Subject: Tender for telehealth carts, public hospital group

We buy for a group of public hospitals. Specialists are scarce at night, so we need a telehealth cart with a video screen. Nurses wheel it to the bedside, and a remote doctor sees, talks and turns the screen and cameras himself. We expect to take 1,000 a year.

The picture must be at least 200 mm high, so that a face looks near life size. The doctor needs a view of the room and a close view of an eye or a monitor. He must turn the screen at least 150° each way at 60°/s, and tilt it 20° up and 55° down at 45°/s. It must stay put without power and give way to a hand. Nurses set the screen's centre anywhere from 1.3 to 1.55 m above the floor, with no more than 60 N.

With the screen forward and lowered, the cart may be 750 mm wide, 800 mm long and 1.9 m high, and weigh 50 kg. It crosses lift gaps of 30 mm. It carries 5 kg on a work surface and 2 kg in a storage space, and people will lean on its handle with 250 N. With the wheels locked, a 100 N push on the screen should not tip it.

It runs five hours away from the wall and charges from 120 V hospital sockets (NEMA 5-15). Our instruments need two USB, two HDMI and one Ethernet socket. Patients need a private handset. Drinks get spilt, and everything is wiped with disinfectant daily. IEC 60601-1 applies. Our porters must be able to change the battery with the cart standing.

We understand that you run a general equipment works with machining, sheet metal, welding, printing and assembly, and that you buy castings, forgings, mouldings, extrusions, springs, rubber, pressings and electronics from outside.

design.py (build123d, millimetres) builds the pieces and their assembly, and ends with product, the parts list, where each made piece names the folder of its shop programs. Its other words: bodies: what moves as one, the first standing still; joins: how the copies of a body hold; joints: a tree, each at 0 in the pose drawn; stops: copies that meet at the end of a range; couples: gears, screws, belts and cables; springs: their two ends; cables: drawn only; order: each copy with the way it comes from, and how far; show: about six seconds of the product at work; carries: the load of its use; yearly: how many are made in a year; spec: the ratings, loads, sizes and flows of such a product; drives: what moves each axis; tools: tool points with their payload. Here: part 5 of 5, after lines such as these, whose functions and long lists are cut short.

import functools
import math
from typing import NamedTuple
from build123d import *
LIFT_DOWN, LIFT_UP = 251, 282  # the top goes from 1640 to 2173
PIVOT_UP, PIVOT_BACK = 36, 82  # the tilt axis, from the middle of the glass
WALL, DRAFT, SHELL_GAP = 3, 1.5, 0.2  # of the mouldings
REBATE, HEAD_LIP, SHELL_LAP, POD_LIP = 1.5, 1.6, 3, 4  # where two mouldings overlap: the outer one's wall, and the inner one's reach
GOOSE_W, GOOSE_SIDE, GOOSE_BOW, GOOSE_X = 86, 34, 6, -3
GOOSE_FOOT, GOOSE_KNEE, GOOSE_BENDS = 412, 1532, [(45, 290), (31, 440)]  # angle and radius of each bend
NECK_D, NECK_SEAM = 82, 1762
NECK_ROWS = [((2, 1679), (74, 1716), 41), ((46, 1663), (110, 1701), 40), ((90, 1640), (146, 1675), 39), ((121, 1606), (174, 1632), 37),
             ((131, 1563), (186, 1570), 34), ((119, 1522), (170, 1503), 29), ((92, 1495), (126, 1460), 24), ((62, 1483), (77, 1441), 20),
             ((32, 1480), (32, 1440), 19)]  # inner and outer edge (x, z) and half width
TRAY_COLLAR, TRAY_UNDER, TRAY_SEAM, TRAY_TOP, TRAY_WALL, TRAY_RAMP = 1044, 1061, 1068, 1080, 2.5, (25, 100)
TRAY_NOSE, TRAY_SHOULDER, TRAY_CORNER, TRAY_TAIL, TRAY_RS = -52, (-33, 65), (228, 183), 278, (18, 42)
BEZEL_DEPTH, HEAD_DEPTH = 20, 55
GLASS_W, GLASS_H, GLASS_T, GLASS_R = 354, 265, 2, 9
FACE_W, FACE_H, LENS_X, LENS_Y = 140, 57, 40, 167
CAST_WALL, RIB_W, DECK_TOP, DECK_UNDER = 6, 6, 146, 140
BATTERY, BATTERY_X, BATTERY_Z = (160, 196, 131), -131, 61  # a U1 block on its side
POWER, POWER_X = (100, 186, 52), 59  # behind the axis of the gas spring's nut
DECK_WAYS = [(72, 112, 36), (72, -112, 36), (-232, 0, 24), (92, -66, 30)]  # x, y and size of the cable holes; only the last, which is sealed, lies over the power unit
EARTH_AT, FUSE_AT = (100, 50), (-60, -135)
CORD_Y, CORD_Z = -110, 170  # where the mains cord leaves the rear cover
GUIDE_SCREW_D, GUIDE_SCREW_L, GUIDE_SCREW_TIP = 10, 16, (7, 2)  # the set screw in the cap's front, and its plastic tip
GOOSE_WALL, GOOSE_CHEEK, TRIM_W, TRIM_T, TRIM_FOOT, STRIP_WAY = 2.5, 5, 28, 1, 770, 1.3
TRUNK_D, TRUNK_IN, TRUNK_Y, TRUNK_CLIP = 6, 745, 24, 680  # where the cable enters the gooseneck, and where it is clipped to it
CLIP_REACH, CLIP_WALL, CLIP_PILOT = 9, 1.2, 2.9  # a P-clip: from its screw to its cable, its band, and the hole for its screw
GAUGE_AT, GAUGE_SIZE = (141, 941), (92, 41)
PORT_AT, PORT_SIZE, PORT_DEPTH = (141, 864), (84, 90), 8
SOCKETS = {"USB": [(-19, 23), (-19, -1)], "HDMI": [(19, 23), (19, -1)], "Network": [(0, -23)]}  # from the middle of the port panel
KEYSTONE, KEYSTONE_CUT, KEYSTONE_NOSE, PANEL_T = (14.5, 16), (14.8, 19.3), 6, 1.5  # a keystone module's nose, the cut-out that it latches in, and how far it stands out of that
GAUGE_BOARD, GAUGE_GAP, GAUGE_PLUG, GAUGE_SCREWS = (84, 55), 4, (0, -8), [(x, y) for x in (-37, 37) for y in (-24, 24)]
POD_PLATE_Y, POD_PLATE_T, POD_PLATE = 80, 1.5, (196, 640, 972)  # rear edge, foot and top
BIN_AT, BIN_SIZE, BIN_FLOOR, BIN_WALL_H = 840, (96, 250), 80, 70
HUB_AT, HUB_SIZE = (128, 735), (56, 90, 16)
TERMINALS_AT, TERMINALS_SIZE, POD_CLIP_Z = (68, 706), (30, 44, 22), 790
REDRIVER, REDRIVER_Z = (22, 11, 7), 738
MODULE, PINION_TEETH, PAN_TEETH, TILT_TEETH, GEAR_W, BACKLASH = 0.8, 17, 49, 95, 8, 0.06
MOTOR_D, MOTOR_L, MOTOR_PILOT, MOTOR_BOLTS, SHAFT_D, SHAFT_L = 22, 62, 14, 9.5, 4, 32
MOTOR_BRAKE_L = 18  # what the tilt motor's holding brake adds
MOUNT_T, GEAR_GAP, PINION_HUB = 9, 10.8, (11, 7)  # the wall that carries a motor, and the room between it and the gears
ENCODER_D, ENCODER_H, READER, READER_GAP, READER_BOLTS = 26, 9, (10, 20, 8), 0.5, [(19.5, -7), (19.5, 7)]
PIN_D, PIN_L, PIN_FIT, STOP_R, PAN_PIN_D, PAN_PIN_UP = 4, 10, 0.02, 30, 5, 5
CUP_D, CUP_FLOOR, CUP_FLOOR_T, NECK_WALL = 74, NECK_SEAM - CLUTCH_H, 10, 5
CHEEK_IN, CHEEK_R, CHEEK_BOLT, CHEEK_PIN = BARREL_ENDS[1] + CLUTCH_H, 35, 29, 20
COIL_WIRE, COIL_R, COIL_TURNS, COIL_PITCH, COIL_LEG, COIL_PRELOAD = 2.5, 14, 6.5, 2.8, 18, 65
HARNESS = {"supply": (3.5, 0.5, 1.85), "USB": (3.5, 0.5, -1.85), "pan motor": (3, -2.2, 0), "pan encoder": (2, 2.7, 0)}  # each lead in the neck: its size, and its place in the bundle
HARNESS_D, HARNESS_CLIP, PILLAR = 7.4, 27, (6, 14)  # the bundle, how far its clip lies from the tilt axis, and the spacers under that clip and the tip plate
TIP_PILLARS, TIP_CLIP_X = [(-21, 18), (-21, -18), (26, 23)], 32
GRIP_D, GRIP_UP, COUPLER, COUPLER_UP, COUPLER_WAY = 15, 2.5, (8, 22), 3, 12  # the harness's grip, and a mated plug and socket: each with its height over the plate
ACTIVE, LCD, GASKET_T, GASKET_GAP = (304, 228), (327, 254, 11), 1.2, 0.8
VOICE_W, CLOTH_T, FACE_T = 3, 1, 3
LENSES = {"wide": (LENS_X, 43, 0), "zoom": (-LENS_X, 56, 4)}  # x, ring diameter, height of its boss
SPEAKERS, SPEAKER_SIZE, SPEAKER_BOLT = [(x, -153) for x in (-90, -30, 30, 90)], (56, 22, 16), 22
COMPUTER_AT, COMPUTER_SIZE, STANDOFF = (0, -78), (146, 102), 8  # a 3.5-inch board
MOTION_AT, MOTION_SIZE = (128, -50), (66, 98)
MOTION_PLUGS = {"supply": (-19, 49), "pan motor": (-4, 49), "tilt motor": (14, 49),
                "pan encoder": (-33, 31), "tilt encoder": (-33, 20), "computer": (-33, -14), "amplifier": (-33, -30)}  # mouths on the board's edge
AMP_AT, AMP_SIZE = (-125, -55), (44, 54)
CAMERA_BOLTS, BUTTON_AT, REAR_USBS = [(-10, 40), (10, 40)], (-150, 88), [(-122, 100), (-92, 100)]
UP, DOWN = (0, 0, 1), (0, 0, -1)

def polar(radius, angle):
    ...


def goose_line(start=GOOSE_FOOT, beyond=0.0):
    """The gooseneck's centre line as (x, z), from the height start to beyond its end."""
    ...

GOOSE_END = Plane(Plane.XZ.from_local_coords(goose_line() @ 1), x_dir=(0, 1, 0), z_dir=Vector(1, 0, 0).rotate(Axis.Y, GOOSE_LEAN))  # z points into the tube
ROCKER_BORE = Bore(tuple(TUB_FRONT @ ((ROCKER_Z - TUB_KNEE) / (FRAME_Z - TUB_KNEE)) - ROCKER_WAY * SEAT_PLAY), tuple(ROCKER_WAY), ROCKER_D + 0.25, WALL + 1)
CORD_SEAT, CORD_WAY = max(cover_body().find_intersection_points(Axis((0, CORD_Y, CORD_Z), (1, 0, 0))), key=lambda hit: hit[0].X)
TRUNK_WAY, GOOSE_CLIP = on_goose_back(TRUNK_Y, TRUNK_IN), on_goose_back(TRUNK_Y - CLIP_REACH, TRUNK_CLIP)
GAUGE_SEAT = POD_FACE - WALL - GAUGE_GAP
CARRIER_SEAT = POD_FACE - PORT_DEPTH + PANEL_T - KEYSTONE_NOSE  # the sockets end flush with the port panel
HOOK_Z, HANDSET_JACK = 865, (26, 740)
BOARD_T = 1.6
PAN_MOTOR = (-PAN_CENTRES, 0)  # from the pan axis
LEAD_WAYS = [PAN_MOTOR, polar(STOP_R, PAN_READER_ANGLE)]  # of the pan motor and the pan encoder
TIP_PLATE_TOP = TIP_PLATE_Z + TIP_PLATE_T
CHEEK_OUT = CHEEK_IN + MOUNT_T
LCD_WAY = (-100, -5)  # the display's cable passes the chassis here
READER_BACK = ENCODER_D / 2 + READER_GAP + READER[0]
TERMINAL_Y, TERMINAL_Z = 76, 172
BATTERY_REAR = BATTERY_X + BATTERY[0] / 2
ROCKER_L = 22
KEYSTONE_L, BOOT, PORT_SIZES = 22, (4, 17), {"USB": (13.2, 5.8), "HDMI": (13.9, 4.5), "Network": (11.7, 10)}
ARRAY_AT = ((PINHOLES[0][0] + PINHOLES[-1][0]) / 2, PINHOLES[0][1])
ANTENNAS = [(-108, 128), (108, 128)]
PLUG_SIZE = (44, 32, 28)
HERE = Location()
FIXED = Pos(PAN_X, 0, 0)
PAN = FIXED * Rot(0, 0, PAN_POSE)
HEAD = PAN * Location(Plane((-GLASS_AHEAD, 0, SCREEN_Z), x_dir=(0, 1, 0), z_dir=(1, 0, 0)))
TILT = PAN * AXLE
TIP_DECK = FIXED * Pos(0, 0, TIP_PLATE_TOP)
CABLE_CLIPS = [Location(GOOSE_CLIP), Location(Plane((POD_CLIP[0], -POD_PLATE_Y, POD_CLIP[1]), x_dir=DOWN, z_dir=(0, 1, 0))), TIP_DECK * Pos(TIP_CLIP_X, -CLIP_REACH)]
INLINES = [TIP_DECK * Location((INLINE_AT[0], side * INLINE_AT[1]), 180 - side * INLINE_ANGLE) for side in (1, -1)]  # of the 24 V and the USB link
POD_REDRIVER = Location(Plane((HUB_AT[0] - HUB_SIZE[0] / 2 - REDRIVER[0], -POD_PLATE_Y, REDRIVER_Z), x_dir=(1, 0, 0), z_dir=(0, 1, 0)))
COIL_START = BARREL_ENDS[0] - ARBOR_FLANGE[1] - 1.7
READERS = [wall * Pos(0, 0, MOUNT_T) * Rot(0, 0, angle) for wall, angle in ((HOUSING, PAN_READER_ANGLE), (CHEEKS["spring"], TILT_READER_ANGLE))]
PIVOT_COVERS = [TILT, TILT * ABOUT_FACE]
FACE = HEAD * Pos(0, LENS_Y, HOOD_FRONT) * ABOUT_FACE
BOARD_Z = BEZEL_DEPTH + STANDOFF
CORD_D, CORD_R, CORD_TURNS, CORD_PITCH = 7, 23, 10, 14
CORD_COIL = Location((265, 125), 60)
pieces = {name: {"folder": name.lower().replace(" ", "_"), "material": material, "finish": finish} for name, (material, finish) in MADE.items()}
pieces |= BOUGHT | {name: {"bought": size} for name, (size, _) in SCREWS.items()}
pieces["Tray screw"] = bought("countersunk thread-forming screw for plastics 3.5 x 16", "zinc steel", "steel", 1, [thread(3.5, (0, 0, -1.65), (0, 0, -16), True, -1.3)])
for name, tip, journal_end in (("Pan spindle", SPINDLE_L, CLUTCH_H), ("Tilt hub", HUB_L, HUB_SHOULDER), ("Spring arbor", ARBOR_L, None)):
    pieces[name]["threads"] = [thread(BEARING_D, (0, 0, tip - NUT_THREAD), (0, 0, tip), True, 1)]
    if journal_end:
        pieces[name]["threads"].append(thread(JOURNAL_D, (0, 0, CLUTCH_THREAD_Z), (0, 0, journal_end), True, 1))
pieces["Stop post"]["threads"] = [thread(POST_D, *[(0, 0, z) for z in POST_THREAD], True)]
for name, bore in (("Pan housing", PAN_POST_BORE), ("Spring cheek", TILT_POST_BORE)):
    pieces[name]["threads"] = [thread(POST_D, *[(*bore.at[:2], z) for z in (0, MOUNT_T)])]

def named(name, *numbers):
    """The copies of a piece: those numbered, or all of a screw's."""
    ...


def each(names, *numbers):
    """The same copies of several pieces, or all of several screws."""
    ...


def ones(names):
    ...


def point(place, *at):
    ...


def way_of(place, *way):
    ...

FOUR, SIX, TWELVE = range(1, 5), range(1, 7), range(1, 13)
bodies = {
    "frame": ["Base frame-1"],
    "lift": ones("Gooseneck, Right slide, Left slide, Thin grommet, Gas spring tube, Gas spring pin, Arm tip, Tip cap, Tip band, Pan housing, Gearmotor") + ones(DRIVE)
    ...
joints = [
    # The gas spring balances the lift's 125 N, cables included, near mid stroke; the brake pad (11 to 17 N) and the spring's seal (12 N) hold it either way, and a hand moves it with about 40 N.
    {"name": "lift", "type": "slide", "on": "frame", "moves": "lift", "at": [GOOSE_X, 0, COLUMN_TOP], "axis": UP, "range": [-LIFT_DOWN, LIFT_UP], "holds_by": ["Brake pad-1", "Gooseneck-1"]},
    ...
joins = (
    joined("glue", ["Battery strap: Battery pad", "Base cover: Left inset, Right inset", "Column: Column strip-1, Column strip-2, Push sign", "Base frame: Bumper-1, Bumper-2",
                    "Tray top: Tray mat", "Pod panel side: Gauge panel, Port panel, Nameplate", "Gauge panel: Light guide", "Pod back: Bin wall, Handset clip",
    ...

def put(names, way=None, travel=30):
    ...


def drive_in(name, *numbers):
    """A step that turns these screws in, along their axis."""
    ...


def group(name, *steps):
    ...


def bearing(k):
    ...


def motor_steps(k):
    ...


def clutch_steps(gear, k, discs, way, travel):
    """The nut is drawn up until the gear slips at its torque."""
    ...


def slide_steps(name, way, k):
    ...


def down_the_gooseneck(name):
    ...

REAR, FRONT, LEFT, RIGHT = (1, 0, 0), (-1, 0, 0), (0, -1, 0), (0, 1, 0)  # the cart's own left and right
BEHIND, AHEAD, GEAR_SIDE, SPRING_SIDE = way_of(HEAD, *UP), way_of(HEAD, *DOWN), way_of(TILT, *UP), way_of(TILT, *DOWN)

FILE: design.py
# Medium thread locker goes on the castors' stems and on every screw of the lift and the drives.
# The gooseneck goes into the open column with its slides and its cable on; cap and tray are then threaded down it, before it has its tip.
# The guide screw's tip keeps the gooseneck off the cap's metal. It is set last, 0.2 clear of the lowered arm with the head on, while the tray base is let down off its screws.
# Its strips go on over the tip's screws with the arm raised, when their ends reach only 30 into the tray.
# The neck is wired on the bench: the harness goes through the loose hub, and a wire draws it, slim plugs first, into the barrel's open bore, up the neck and out of the spindle.
# The spring's cheek is turned on its stub to wind the spring, and the stop post, screwed in then, holds it wound. The chassis follows before that cheek's bearing has set.
# The head's leads are plugged in before its lower shell goes on. Neck and head are then hung as one, and four plugs under the tip cap join them to the cart; the trunk is changed from there.
# The gas spring is changed with the arm raised and propped: its pin lies under the strip caps and its nut over the tub's plug; with the tray top and the cap unscrewed, the arm lifts off it.
# Battery and fuse are changed with the cart standing: four screws in the tub's scallops free the base cover, which lifts 50 and comes off forward.
order = [
    put("Base frame"), put(named("Bumper", 1, 2), UP), put(named("Deck grommet", 1, 2) + ones("Switch grommet, Mains grommet"), UP),
    put("Earth washer, Battery fuse", UP), put("Earth lug", UP), drive_in("Deck screw"),
    put("Gas spring tube, Gas spring rod", UP, 40), put("Gas spring nut", DOWN, 20),
    put("Column", UP, 940), drive_in("Column foot screw"), put(named("Column grommet", 1, 2, 3), REAR, 12), put("Column strip", RIGHT, 30), put(["Column strip-2"], LEFT, 30), put("Push sign", FRONT, 30),
    put("Battery cradle", DOWN, 20), drive_in("Cradle screw"), put("Power unit", REAR, 180), drive_in("Power unit screw"),
    put("Rear cover", (1, 0, 1), 60), put("Cord bushing", CORD_WAY), drive_in("Cover screw", 5, 6),
    group("tub", put("Tub"), put("Battery switch", -Vector(ROCKER_BORE.along)), put("Hole plug", DOWN, 10)), put(["@tub"], DOWN, 80), drive_in("Tub screw"),
    group("arm", put("Gooseneck"), put("Thin grommet", TRUNK_WAY.z_dir, 10), put("Cable clip", GOOSE_CLIP.z_dir, 10), drive_in("Clip screw", 1),
          *slide_steps("Right slide", RIGHT, 1), *slide_steps("Left slide", LEFT, 2)),
    put(["@arm"], UP, 680), put("Gas spring pin", LEFT, 90), drive_in("Gas pin screw"),
    down_the_gooseneck("Column cap"), put("Brake pad", REAR), put("Brake spring", REAR), drive_in("Brake screw"), put("Guide screw", FRONT, GUIDE_SCREW_L + 2),
    down_the_gooseneck("Tray base"), down_the_gooseneck("Tray bracket"), drive_in("Column cap screw"),
    down_the_gooseneck("Tray top"), drive_in("Tray screw"), put("Tray mat", UP),
    group("left pod", put("Pod panel side"), put("Gauge panel, Port panel, Nameplate", LEFT), put("Light guide", RIGHT), put("Gauge board", RIGHT), drive_in("Gauge screw"),
          group("ports", put("Port carrier"), put(each("USB port, HDMI port", 1, 2) + ["Network port-1"], RIGHT)), put(["@ports"], RIGHT), drive_in("Carrier screw"),
          group("left bracket", put("Left pod bracket"), put(ones("Hub, Terminal block") + ["Cable clip-2"], RIGHT), drive_in("Hub screw"), drive_in("Terminal screw"), drive_in("Clip screw", 2),
                put("USB redriver", RIGHT)),
          put(["@left bracket"], RIGHT, 40), drive_in("Pod shell screw", *range(1, 6))),
    put(["@left pod"], LEFT, 60), drive_in("Pod bracket screw", 1, 2, 3),
    group("right pod", put("Pod plain side"), put("Right pod bracket", LEFT, 40), drive_in("Pod shell screw", *range(6, 11))),
    put(["@right pod"], RIGHT, 60), drive_in("Pod bracket screw", 4, 5, 6),
    group("pod back", put("Pod back"), put(["USB port-5"], FRONT)), put(["@pod back"], REAR, 190),
    drive_in("Pod back screw"), put("Handset clip", REAR, 140), put("Handset", REAR, 130), put("Bin wall", REAR),
    put("Battery", UP, 140), group("strap", put("Battery strap"), put("Battery pad", DOWN)), put(["@strap"], UP, 50), drive_in("Strap screw"),
    group("cover", put("Base cover"), put("Left inset", (0, -1, 1)), put("Right inset", (0, 1, 1))), {"put": ["@cover"], "path": [[0, 0, 50], [-450, 0, 0]]}, drive_in("Cover screw", *FOUR),
    *[put(each("Caster stem, Caster body, Caster wheels", k), DOWN) for k in FOUR], put("Mains plug", UP),
    group("tip", put("Arm tip"), put("Tongue shim", RIGHT, 5), put(["Tongue shim-2"], LEFT, 5)), put(["@tip"], -GOOSE_END.z_dir, 60), drive_in("Arm tip screw", 1, 2), drive_in("Arm tip screw", 3, 4),
    *[{"put": named("Gooseneck strip", k), "path": [[0, side * (STRIP_WAY - 0.15), 0], [0, 0, 330], [0, side * 30, 0]]} for k, side in ((1, -1), (2, 1))], put("Tip band", FRONT, 60),
    *[{"put": named("Strip cap", k), "path": [[0, side * (STRIP_WAY - 0.15), 0], [0, 0, 60], [0, side * 30, 0]]} for k, side in ((1, -1), (2, 1))],
    group("pan housing", put("Pan housing"), bearing(1), put("Stop post", UP, 100), put("Encoder reader", UP, 80), drive_in("Reader screw", 1, 2), *motor_steps(1)),
    put(["@pan housing"], DOWN, 20), drive_in("Tie screw"),
    group("neck and head", put("Neck"), put("Pan stop pin, Cable bush", UP, 35), put("Pan spindle", UP, 35), drive_in("Spindle screw"), *clutch_steps("Pan gear", 1, [1], UP, 125),
          group("hub", put("Tilt hub"), put(["Cable liner-3"], SPRING_SIDE, 15)), put(["@hub"], GEAR_SIDE), drive_in("Barrel screw", 1, 2, 3),
          *clutch_steps("Tilt gear", 2, [2, 3], GEAR_SIDE, 45), put("Friction washer", GEAR_SIDE),
          group("motor cheek", put("Motor cheek"), put(named("Dowel", 2, 3), AHEAD, 10), bearing(3), *motor_steps(2)), put(["@motor cheek"], GEAR_SIDE, 40),
          put(["Locknut-2"], GEAR_SIDE, 12), put(["Cable liner-2"], GEAR_SIDE, 15), put(["Pillar-4"], GEAR_SIDE), put("Harness clip", GEAR_SIDE), drive_in("Pillar screw", 4),
          group("arbor", put("Spring arbor"), put("Dowel", SPRING_SIDE)), put(["@arbor"], SPRING_SIDE), drive_in("Barrel screw", 4, 5, 6), put("Balance spring", SPRING_SIDE, 50),
          group("spring cheek", put("Spring cheek"), put(named("Dowel", 4, 5), AHEAD, 10), drive_in("Spring anchor"), bearing(4)), put(["@spring cheek"], SPRING_SIDE, 35),
          put(["Encoder ring-2"], SPRING_SIDE, 20), put(["Stop post-2"], SPRING_SIDE, 40), put(["Encoder reader-2"], SPRING_SIDE, 20), drive_in("Reader screw", 3, 4), put(["Locknut-3"], SPRING_SIDE, 12),
          group("chassis", put("Head chassis"), put(named("Standoff", *TWELVE) + named("Clinch nut", *SIX), AHEAD), put(["Thin grommet-2"], BEHIND, 10),
                put(named("Speaker", *FOUR), AHEAD), drive_in("Speaker screw"), put("Computer, Motion board, Amplifier", BEHIND), drive_in("Board screw"),
                group("cameras", put("Camera shelf"), put("Zoom camera, Wide camera, Microphone", UP), drive_in("Camera screw")), put(["@cameras"], BEHIND), drive_in("Shelf screw")),
          put(["@chassis"], AHEAD, 40), drive_in("Cheek screw"),
          group("front", put("Bezel"), put("Grille cloth, Microphone array", BEHIND), put("Display gasket", AHEAD), put("Camera face", AHEAD),
                put("Zoom ring, Wide ring", AHEAD), put("Zoom window, Wide window", AHEAD)),
          put(["@front"], AHEAD), drive_in("Chassis screw"), put("Display glass, Display panel", AHEAD), drive_in("Display screw"),
          group("upper shell", put("Upper shell"), put(each("Antenna", 1, 2) + named("USB port", 3, 4), AHEAD, 40), put("Power button", BEHIND)),
          {"put": ["@upper shell"], "path": [way_of(HEAD, 0, 0, 34), way_of(HEAD, 0, 10, 0), way_of(HEAD, 400, 0, 0)]},
          {"put": ["Lower shell-1"], "path": [way_of(HEAD, 0, 0, HEAD_LIP + 0.1), way_of(HEAD, 0, -82, 0), way_of(HEAD, 0, 0, 110)]}, drive_in("Shell screw"),
          *[{"put": [f"Pivot cover-{k}"], "path": [way_of(cover, 0, 70, 0), way_of(cover, 0, 0, 120)]} for k, cover in enumerate(PIVOT_COVERS, 1)], drive_in("Pivot cover screw")),
    put(["@neck and head"], DOWN, 100), put("Encoder ring", UP, 95), put("Pan spacer", UP, 95), bearing(2), put("Locknut", UP, 15), put("Cable liner", UP, 15), put(named("Pillar", 1, 2, 3), UP),
    group("tip plate", put("Tip plate"), put("Motor connector, Encoder connector", DOWN, 10), put(["Supply connector-1", "USB redriver-2", "Cable clip-3"], UP, 10), drive_in("Clip screw", 3)),
    put(["@tip plate"], UP), drive_in("Pillar screw", 1, 2, 3), put("Harness grip", UP, 10), put("Tip cap", UP, 40), drive_in("Tip cap screw"),
]


def lead(d, finish, *legs, radius=0):
    """A cable that runs straight from corner to corner and bends at 3.5 diameters, or at its bundle's radius; a leg is a body, a place and the corners in that place."""
    marks = [(body, (place * Pos(*p)).position) for body, place, points in legs for p in points]
    spans = [b - a for (_, a), (_, b) in zip(marks, marks[1:])]
    through = [(*marks[0], spans[0])]
    for k, (body, corner) in enumerate(marks[1:-1]):
        before, after = spans[k].normalized(), spans[k + 1].normalized()
        half = math.radians(before.get_angle(after)) / 2
        if half < 0.2:
            through.append((body, corner, before + after))
            continue
        room = min(span.length * (0.95 if end else 0.49) for span, end in ((spans[k], k == 0), (spans[k + 1], k == len(spans) - 2)))
        back = min((radius or 3.5 * d) * math.tan(half), room)
        crest = corner + (after - before).normalized() * back * math.tan(half / 2)
        through += [(body, corner - before * back, before), (body, crest, before + after), (body, corner + after * back, after)]
    through.append((*marks[-1], spans[-1]))
    return {"d": d, "finish": finish, "through": [[body, [round(v, 2) for v in at], [round(v, 4) for v in way.normalized()]] for body, at, way in through]}


def in_base(d, finish, *points):
    return lead(d, finish, ("frame", HERE, points))


def in_head(d, *points):
    return lead(d, JACKET, ("head", HEAD, points))


def mains_cord():
    axis_z, start = CORD_R + CORD_D / 2, DECK_WAYS[-1][:2]
    way = [(*start, POWER_TOP), (*start, CORD_Z + 10), tuple(CORD_SEAT - CORD_WAY * 14), tuple(CORD_SEAT + CORD_WAY * 44), (195, -20, CORD_Z - 10)]
    cord = lead(CORD_D, "#9c9ca2 plastic", ("frame", HERE, way), ("frame", CORD_COIL, [(-30, -CORD_R, 110), (-1.5, -CORD_R, axis_z + 1)]))
    for k in range(1, 6 * CORD_TURNS + 2):
        (y, z), (dy, dz) = polar(CORD_R, 180 + 60 * k), polar(1, 270 + 60 * k)
        cord["through"].append(["frame", point(CORD_COIL, CORD_PITCH * k / 6, y, axis_z + z), way_of(CORD_COIL, 0.1, dy, dz)])
    cord["through"].append(["frame", point(CORD_COIL, CORD_TURNS * CORD_PITCH + 22, 22, 6), way_of(CORD_COIL, 0.9, 0.4, 0.1)])
    cord["through"].append(["frame", point(CORD_COIL, CORD_TURNS * CORD_PITCH + 110 - PLUG_SIZE[0] / 2, 0, PLUG_SIZE[2] / 2), way_of(CORD_COIL, 1, 0, 0)])
    return cord


def handset_cord():
    """Its coil lies on the compartment's floor, and draws out to 1.2 m."""
    r, turns, pitch, start, (lane, top) = 9, 21, 3.2, 114, HANDSET_JACK
    y, end = lane - 12, start + turns * pitch
    cord = in_base(3, JACKET, (BIN_FLOOR + KEYSTONE_NOSE, lane, top), (start, lane, top), (start, y, top))
    for k in range(1, 6 * turns):
        (u, v), (du, dv) = polar(r, 90 + 60 * k), polar(1, 180 + 60 * k)
        cord["through"].append(["frame", point(HERE, start + pitch * k / 6, y + u, top - r + v), way_of(HERE, 0.06, du, dv)])
    cord["through"] += in_base(3, JACKET, (end, y, top), (end, -6, top), (106, 0, top), (106, 0, HOOK_Z - 100))["through"]
    return cord


def harness(name, tip, head):
    """A lead of the neck's harness: from its plug in the arm tip through grip, spindle, neck, hub and clip to its socket in the head."""
    d, out, across = HARNESS[name]
    bends = [(0, CUP_FLOOR - 3, 1, 0), (0, 1700, 1, 1)] + [((a + c) / 2, (b + e) / 2, *polar(1, math.degrees(math.atan2(e - b, c - a)))) for (a, b), (c, e), _ in NECK_ROWS[1:-1]]
    neck = [(x + out * u, across, z + out * v) for x, z, u, v in bends]
    side, up = HARNESS_X + across, PIVOT_UP - out
    return lead(d, JACKET, ("lift", TIP_DECK, [*tip, (out, across, tip[-1][2]), (out, across, -25)]), ("neck", PAN, neck),
                ("neck", TILT, [(-out, across, across), (-out, across, CHEEK_IN - 10)]),
                ("head", HEAD, [(side, up, PIVOT_BACK + across), (side, up, head[0][2]), *head]), radius=12)


def off_inline(side, z):
    """From the plug of a connector that lies on the tip plate, round to the grip."""
    at = lambda along: tuple((TIP_DECK.inverse() * INLINES[side < 0] * Pos(along, 0, z)).position)
    return [at(COUPLER[1]), at(COUPLER[1] + 14), (-27, side * 21, 7), (-25, side * 6, ARCH)]


def off_power_unit(x, side):
    """From a socket in the power unit's side to under the deck's grommet; the cable dips, so that a drop falls off it outside."""
    return [(x, side * POWER[1] / 2, POWER_TOP - 24), (x, side * RISE_Y, POWER_TOP - 28)]


def up_the_gooseneck():
    """The trunk keeps to the tube's back, clear of the gas spring and its pin."""
    line = goose_line(GOOSE_KNEE - 30)
    steps = [(line @ (k / 10), line % (k / 10), TRUNK_Y * min(1, (9 - k) / 6) * (k < 9)) for k in range(11)]
    return [(at.X + TRUNK_BACK * way.Y, y, at.Y - TRUNK_BACK * way.X) for at, way, y in steps]


def motion_plug(name):
    """The last two corners of a cable that ends on the motion board."""
    x, y = MOTION_PLUGS[name]
    out = (0, 14) if y == MOTION_SIZE[1] / 2 else (-12, 0)
    return [(MOTION_AT[0] + x + k * out[0], MOTION_AT[1] + y + k * out[1], BOARD_Z + 4.5) for k in (1, 0)]


def from_hood(x):
    """The way from the camera hood, past the shelf and between the cheeks to the computer."""
    return [(x, 120, 30), (x, 20, 30), (x, -5, PLUG_Z), (x, COMPUTER_EDGE, PLUG_Z)]


JACKET, RED, POWER_TOP, LOOP_X, LOOP_Z, TRUNK_BACK = "black rubber", "#b3261e plastic", BATTERY_Z + POWER[2], 29, 390, 13
HARNESS_X, ARCH, TRUNK_UP = CHEEK_OUT + PILLAR[1] + CLIP_WALL + HARNESS_D / 2, 14, TRUNK_D / 2 + CLIP_WALL
HUB_FOOT, JACK_LEAD, RISE_Y = HUB_AT[1] - HUB_SIZE[1] / 2, BIN_FLOOR - BOOT[1], DECK_WAYS[0][1] + 5
HUB_TOP, HUB_FRONT = HUB_AT[1] + HUB_SIZE[1] / 2, HUB_AT[0] - HUB_SIZE[0] / 2
COMPUTER_EDGE, COMPUTER_SIDE, PLUG_Z = COMPUTER_AT[1] + COMPUTER_SIZE[1] / 2, COMPUTER_SIZE[0] / 2, BOARD_Z + 7
SWITCH_X, POD_LANE, BOOT_X = DECK_WAYS[2][0], (TERMINALS_AT[0], TRUNK_UP - POD_PLATE_Y), KEYSTONE[0] / 2 + BOOT[0]
on_rocker = lambda y: tuple(Vector(ROCKER_BORE.at) + Vector(ROCKER_BORE.along) * ROCKER_L + Vector(0, y, 0))
in_clip = lambda along: point(CABLE_CLIPS[0], along, CLIP_REACH, TRUNK_UP)
off_reader = lambda out, up=READER[2] / 2: (READER_BACK + out, 0, up)
# Rails: mains 100-240 V, 6.5 A at most, by the coiled cord to the power unit, whose case is earthed to the frame; it stays in the base.
#   Battery 12 V 35 Ah, by a 15 A fuse and one pole of the rocker to the power unit, which charges it and gives 24 V 6.25 A behind its own fuse.
#   24 V goes up the riser to the terminal block, which feeds the hub (0.3 A, fused), on in the trunk to the arm tip, and in the neck's harness to the motion board:
#   5 A at most, which loses 0.8 V in their 1 mm2 cores. The trunk is clipped in the pod, at its loop's end and in the tip; the harness is gripped in the tip and on the motor's cheek.
#   The motion board shares it out, each branch behind a fuse: the drives and the brake (2 A), the amplifier (1 A), and the computer (2 A), which regulates for itself, the display and the cameras.
#   The trunk also holds the USB 3 link from hub to computer. A redriver at each end makes good its 2.4 m (10.6 dB at most, against their 12); the harness's 0.85 m loses 3.7 of the 7.5 allowed.
#   The power unit's status port gives the gauge board 5 V (0.15 A) and the battery's state. Its USB port gives the computer that state through the hub, for the screen and an orderly shutdown.
# Pan motor and its encoder: driver U3 and plug J2 of the motion board, by the harness and a connector on the tip plate; the absolute encoder on the spindle likewise to J4.
# Tilt motor, its encoder and its brake: driver U4, transistor Q1 and plug J3; the absolute encoder on the arbor to J5. The absolute ones read the head itself, so a slipping clutch loses no angle.
# Each driver limits its motor to 0.94 A, and a watchdog stops both and lets the brake fall on if the link drops. The drives press with 30 N at most at the head's rim, and a hand overcomes them.
# The rocker's other pole switches the 24 V off, on mains too, and so cuts the drives; the button on the head shuts down. The fans are parts of the power unit and the computer.
cables = [
    mains_cord(),
    in_base(2.5, "#7fa62b plastic", *off_power_unit(82, 1), (82, RISE_Y, 166), (89, 92, 163), (93, 76.5, 149), (95.9, 65.5, DECK_TOP + 2)),  # earth
    in_base(4, RED, (BATTERY_REAR + 14, -TERMINAL_Y, TERMINAL_Z), (-12, -TERMINAL_Y, TERMINAL_Z), (-12, -147, 157), (FUSE_AT[0] + 15, -147, 157)),
    in_base(4, RED, (FUSE_AT[0] - 15, -147, 157), (-120, -143, 157), (-200, -120, 157), (-222, -92, 157), (SWITCH_X, -4, 160), (SWITCH_X, -4, 86), on_rocker(-4)),
    in_base(4, RED, on_rocker(4), (SWITCH_X, 4, 86), (SWITCH_X, 4, 160), (-222, 92, 157), (-200, 120, 157), (-120, 140, 157), (20, 144, 160), (56, 141, 174), (75, RISE_Y, 174), *off_power_unit(75, 1)[::-1]),
    in_base(2.5, JACKET, on_rocker(0), (SWITCH_X + 4, 0, 88), (SWITCH_X + 4, 0, 166), (-217, 92, 164), (-198, 114, 163), (-120, 134, 162), (16, 136, 166), (50, 132, 168), (68.5, RISE_Y, 168),
            *off_power_unit(68.5, 1)[::-1]),  # remote off
    in_base(4, JACKET, (BATTERY_REAR + 14, TERMINAL_Y, TERMINAL_Z), (40, TERMINAL_Y, TERMINAL_Z), (62, RISE_Y, TERMINAL_Z), *off_power_unit(62, 1)[::-1]),
    in_base(6, JACKET, *off_power_unit(72, -1), (72, -RISE_Y, 186), (76, -42, 186), (72, 0, 186), (37, 0, 199), (37, 0, 663), (TERMINALS_AT[0], 0, 688),
            (TERMINALS_AT[0], TERMINALS_SIZE[2] - POD_PLATE_Y, 696)),  # riser
    in_base(3.5, JACKET, *off_power_unit(81, -1), (81, -RISE_Y, 200), (86, -30, 203), (76, 5.5, 200), (38, 5.5, 197), (38, 5.5, 670), (84, 5.5, 668), (118, -72, 668), (118, -72, HUB_FOOT)),  # battery's data
    in_base(3, JACKET, *off_power_unit(63, -1), (63, -RISE_Y, 194), (62, -5.5, 195), (38, -5.5, 197), (38, -5.5, 670), (58, -5.5, 672), (56, -26, 715), (56, -26, 900),
            *[(x, y, GAUGE_AT[1] + GAUGE_PLUG[1]) for x, y in ((62, -60), (GAUGE_AT[0], -60), (GAUGE_AT[0], BOARD_T - GAUGE_SEAT))]),  # status
    lead(TRUNK_D, JACKET,  # trunk: its loop hangs behind the gooseneck and takes up the lift's stroke
         ("frame", HERE, [(*POD_LANE, TERMINALS_AT[1] + TERMINALS_SIZE[1] / 2), (*POD_LANE, 856), (69, 0, 854), (LOOP_X, 0, 814), (LOOP_X, -TRUNK_Y, 770), (LOOP_X, -TRUNK_Y, LOOP_Z), (LOOP_X, TRUNK_Y, LOOP_Z)]),
         ("lift", HERE, [in_clip(20), in_clip(-15), (LOOP_X - 2, TRUNK_Y, TRUNK_IN - 15), (GOOSE_X + TRUNK_BACK, TRUNK_Y, TRUNK_IN + 10), *up_the_gooseneck()]),
         ("lift", TIP_DECK, [(TIP_CLIP_X + 11, 0, TRUNK_UP), (TIP_CLIP_X - 6, 0, TRUNK_UP)])),
    lead(3.5, JACKET, ("frame", HERE, [(*POD_LANE, 762), (POD_LANE[0] - 2, POD_LANE[1], REDRIVER_Z)]), ("frame", POD_REDRIVER, [(0, 0, REDRIVER[2] / 2)])),  # the trunk's tails
    *[lead(3.5, JACKET, ("lift", TIP_DECK, [(TIP_CLIP_X - 5, side * 1.3, TRUNK_UP)]), ("lift", inline, [(0, 0, TRUNK_UP)])) for side, inline in zip((1, -1), INLINES)],
    in_base(2.5, JACKET, (TERMINALS_AT[0] + TERMINALS_SIZE[0] / 2, -72, TERMINALS_AT[1]), (HUB_FRONT, -72, TERMINALS_AT[1])),  # hub's supply
    lead(3, JACKET, ("lift", FIXED, [(*PAN_MOTOR, NECK_SEAM + MOUNT_T + MOTOR_L), (*PAN_MOTOR, TIP_PLATE_TOP + COUPLER_UP - COUPLER[1])])),
    lead(2, JACKET, ("lift", READERS[0], [off_reader(0), off_reader(STOP_R - READER_BACK)]), ("lift", TIP_DECK, [(*LEAD_WAYS[1], COUPLER_UP - COUPLER[1])])),
    harness("supply", off_inline(1, TRUNK_UP), [(109, 30, 34), motion_plug("supply")[1]]),
    harness("USB", off_inline(-1, REDRIVER[2] / 2), [(74, -2, 34), (57, -12, PLUG_Z), (57, COMPUTER_EDGE, PLUG_Z)]),
    harness("pan motor", [(*LEAD_WAYS[0], COUPLER_UP), (*LEAD_WAYS[0], ARCH)], [(124, 37, 26.5), *motion_plug("pan motor")]),
    harness("pan encoder", [(*LEAD_WAYS[1], COUPLER_UP), (*LEAD_WAYS[1], ARCH - 3.5)], [(HARNESS_X, 8, 42), *motion_plug("pan encoder")]),
    in_head(3.5, (CHEEK_OUT + MOTOR_L + MOTOR_BRAKE_L, 51, 40), (159, 51, 40), (159, 26, 35), *motion_plug("tilt motor")),
    lead(2, JACKET, ("head", READERS[1], [off_reader(0), off_reader(8)]), ("head", HEAD, [(-69, 67.5, 24.5), (-69, -8, 24.5), (83, -8, 24.5), *motion_plug("tilt encoder")])),
    in_head(4, (COMPUTER_SIDE, *motion_plug("computer")[1][1:]), motion_plug("computer")[1]),
    in_head(3, *motion_plug("amplifier")[::-1], (83, -133, 26), (-88, -133, 26), (-88, -62, 31), (AMP_AT[0] + AMP_SIZE[0] / 2, -62, PLUG_Z - 1)),
    in_head(4, (*LCD_WAY, GLASS_T + LCD[2]), (*LCD_WAY, 30), (-56, -8, 32), (-56, COMPUTER_EDGE, PLUG_Z)),  # display

    *[in_head(3, (side * 30, LENS_Y + 12, 51), (side * 30, LENS_Y + 12, 66), (side * 14, 153, 63), *from_hood(side * 14)) for side in (1, -1)],  # cameras
    in_head(2.5, (5, LENS_Y + 17, 48), (5, LENS_Y + 17, 63), (5, 153, 63), *from_hood(5)),  # microphone
    in_head(2, (*ARRAY_AT, WALL + BOARD_T), (*ARRAY_AT, 28), (100, 122, 28), (29, 84, 27), (29, -5, PLUG_Z), (29, COMPUTER_EDGE, PLUG_Z)),
    *[in_head(1.2, (x - side * 22, y, HEAD_DEPTH - WALL - 0.7), (side * 70, y - 5, 46), (side * 23, 95, 32), (side * 23, COMPUTER_EDGE, PLUG_Z)) for side, (x, y) in zip((-1, 1), ANTENNAS)],
    in_head(2, (*BUTTON_AT, HEAD_DEPTH - 16), (*BUTTON_AT, 30), (-130, 50, 30), (-97, 0, 43), (-97, -90, 43), (-COMPUTER_SIDE, -90, PLUG_Z)),
    *[in_head(3.5, (x, y - BOOT_X, HEAD_DEPTH - BOOT[1]), (x, 68, 39), (lane, 35, 43), (lane, end, 43), (-COMPUTER_SIDE, end, PLUG_Z + 2)) for (x, y), lane, end in zip(REAR_USBS, (-92, -87), (-79, -70))],
    in_head(4, (AMP_AT[0] + AMP_SIZE[0] / 2, -55, PLUG_Z - 1), (-COMPUTER_SIDE, -55, PLUG_Z - 1)),  # sound
    *[in_head(2, (AMP_AT[0] - 8 + 5 * k, AMP_AT[1] - AMP_SIZE[1] / 2, 34), (AMP_AT[0] - 8 + 5 * k, 3 * k - 146, 32), *[(x - 25, 3 * k - 146, 32)][:k], (x, y, 31), (x, y, BEZEL_DEPTH))
      for k, (x, y) in enumerate(SPEAKERS)],
    *[in_base(3.4, JACKET, (PORT_AT[0] + x, KEYSTONE_L - CARRIER_SEAT, PORT_AT[1] + z), (PORT_AT[0] + x, -66 + 8 * (z > 10), PORT_AT[1] + z), (PORT_AT[0] + 0.6 * x, -76 + 8 * (z > 10), HUB_TOP))
      for x, z in SOCKETS["HDMI"] + SOCKETS["Network"]],
    *[in_base(3.4, JACKET, *[(at, BOOT[1] - CARRIER_SEAT, PORT_AT[1] + z) for at in (PORT_AT[0] + x + BOOT_X, 146)], (146, y, PORT_AT[1] + z - 6), (end, y - 11, HUB_TOP))
      for (x, z), y, end in zip(SOCKETS["USB"], (-57, -62), (122, 112))],
    in_base(3.4, JACKET, (JACK_LEAD, HANDSET_JACK[0] - BOOT_X, HANDSET_JACK[1]), (JACK_LEAD, -8, HANDSET_JACK[1]), (JACK_LEAD, -36, 764), (JACK_LEAD, -64, 764), (HUB_FRONT, -70, 764)),
    handset_cord(),
]

product = {
    "name": "Telehealth cart with video screen",
    "yearly": 1000,
    "pieces": pieces,
    "bodies": bodies,
    "joins": joins,
    "joints": joints,
    "stops": [{"joint": "lift", "at": -LIFT_DOWN, "between": ["Right slide-1", "Bumper-1"]}, {"joint": "lift", "at": LIFT_UP, "between": ["Slide bumper-1", "Column cap-1"]}],
    "couples": [
        {"follows": "pan rotor", "drive": "pan", "ratio": -PAN_TEETH / PINION_TEETH, "between": ["Pinion-1", "Pan gear-1"]},
        {"follows": "tilt rotor", "drive": "tilt", "ratio": TILT_TEETH / PINION_TEETH, "between": ["Pinion-2", "Tilt gear-1"]},
    ],
    # The gearmotor gives 0.69 N m (14 mN m x 84 x 0.59) and 1.1 at its peak, up to 90 rpm; the spur stage passes 95%.
    "drives": [
        {"joint": "pan", "by": ["Gearmotor-1", "Gearmotor shaft-1"], "rated": 1.9, "peak": 3.0, "speed": 90},
        {"joint": "tilt", "by": ["Brake gearmotor-1", "Brake gearmotor shaft-1"], "rated": 3.7, "peak": 5.8, "speed": 60, "brake": True},
    ],
    "tools": [{"on": "Zoom window-1", "at": point(FACE, LENS_X, 0, FACE_T + LENSES["zoom"][2]), "payload_kg": 0}],
    "springs": [{"copy": "Balance spring-1", "from": ["neck", point(TILT, COIL_R, COIL_LEG, COIL_START)], "to": ["head", point(TILT, -COIL_R, COIL_LEG, COIL_START - COIL_TURNS * COIL_PITCH)]}],
    "cables": cables,
    "order": order,
    "carries": [{"on": ["Tray top-1"], "newtons": 50}, {"on": ["Pod back-1"], "newtons": 20}],
    "show": [
        {"move": {"lift": 200}, "seconds": 1.2},
        {"move": {"pan": -120, "tilt": -35}, "seconds": 1.5},
        {"move": {"pan": 60, "tilt": 20}, "seconds": 2},
        {"move": {"lift": -150, "pan": -45, "tilt": -55}, "seconds": 1.5},
        {"move": {"lift": 0, "pan": 0, "tilt": 0}, "seconds": 1.2},
    ],
    "spec": {"grams": 43000, "volts": 120, "watts": 70, "run_hours": 5,
             "loads": [{"on": "Tray top-1", "newtons": 250, "way": DOWN, "at": [TRAY_TAIL - 16, 0, TRAY_TOP]}]},  # someone leans on the handle
}
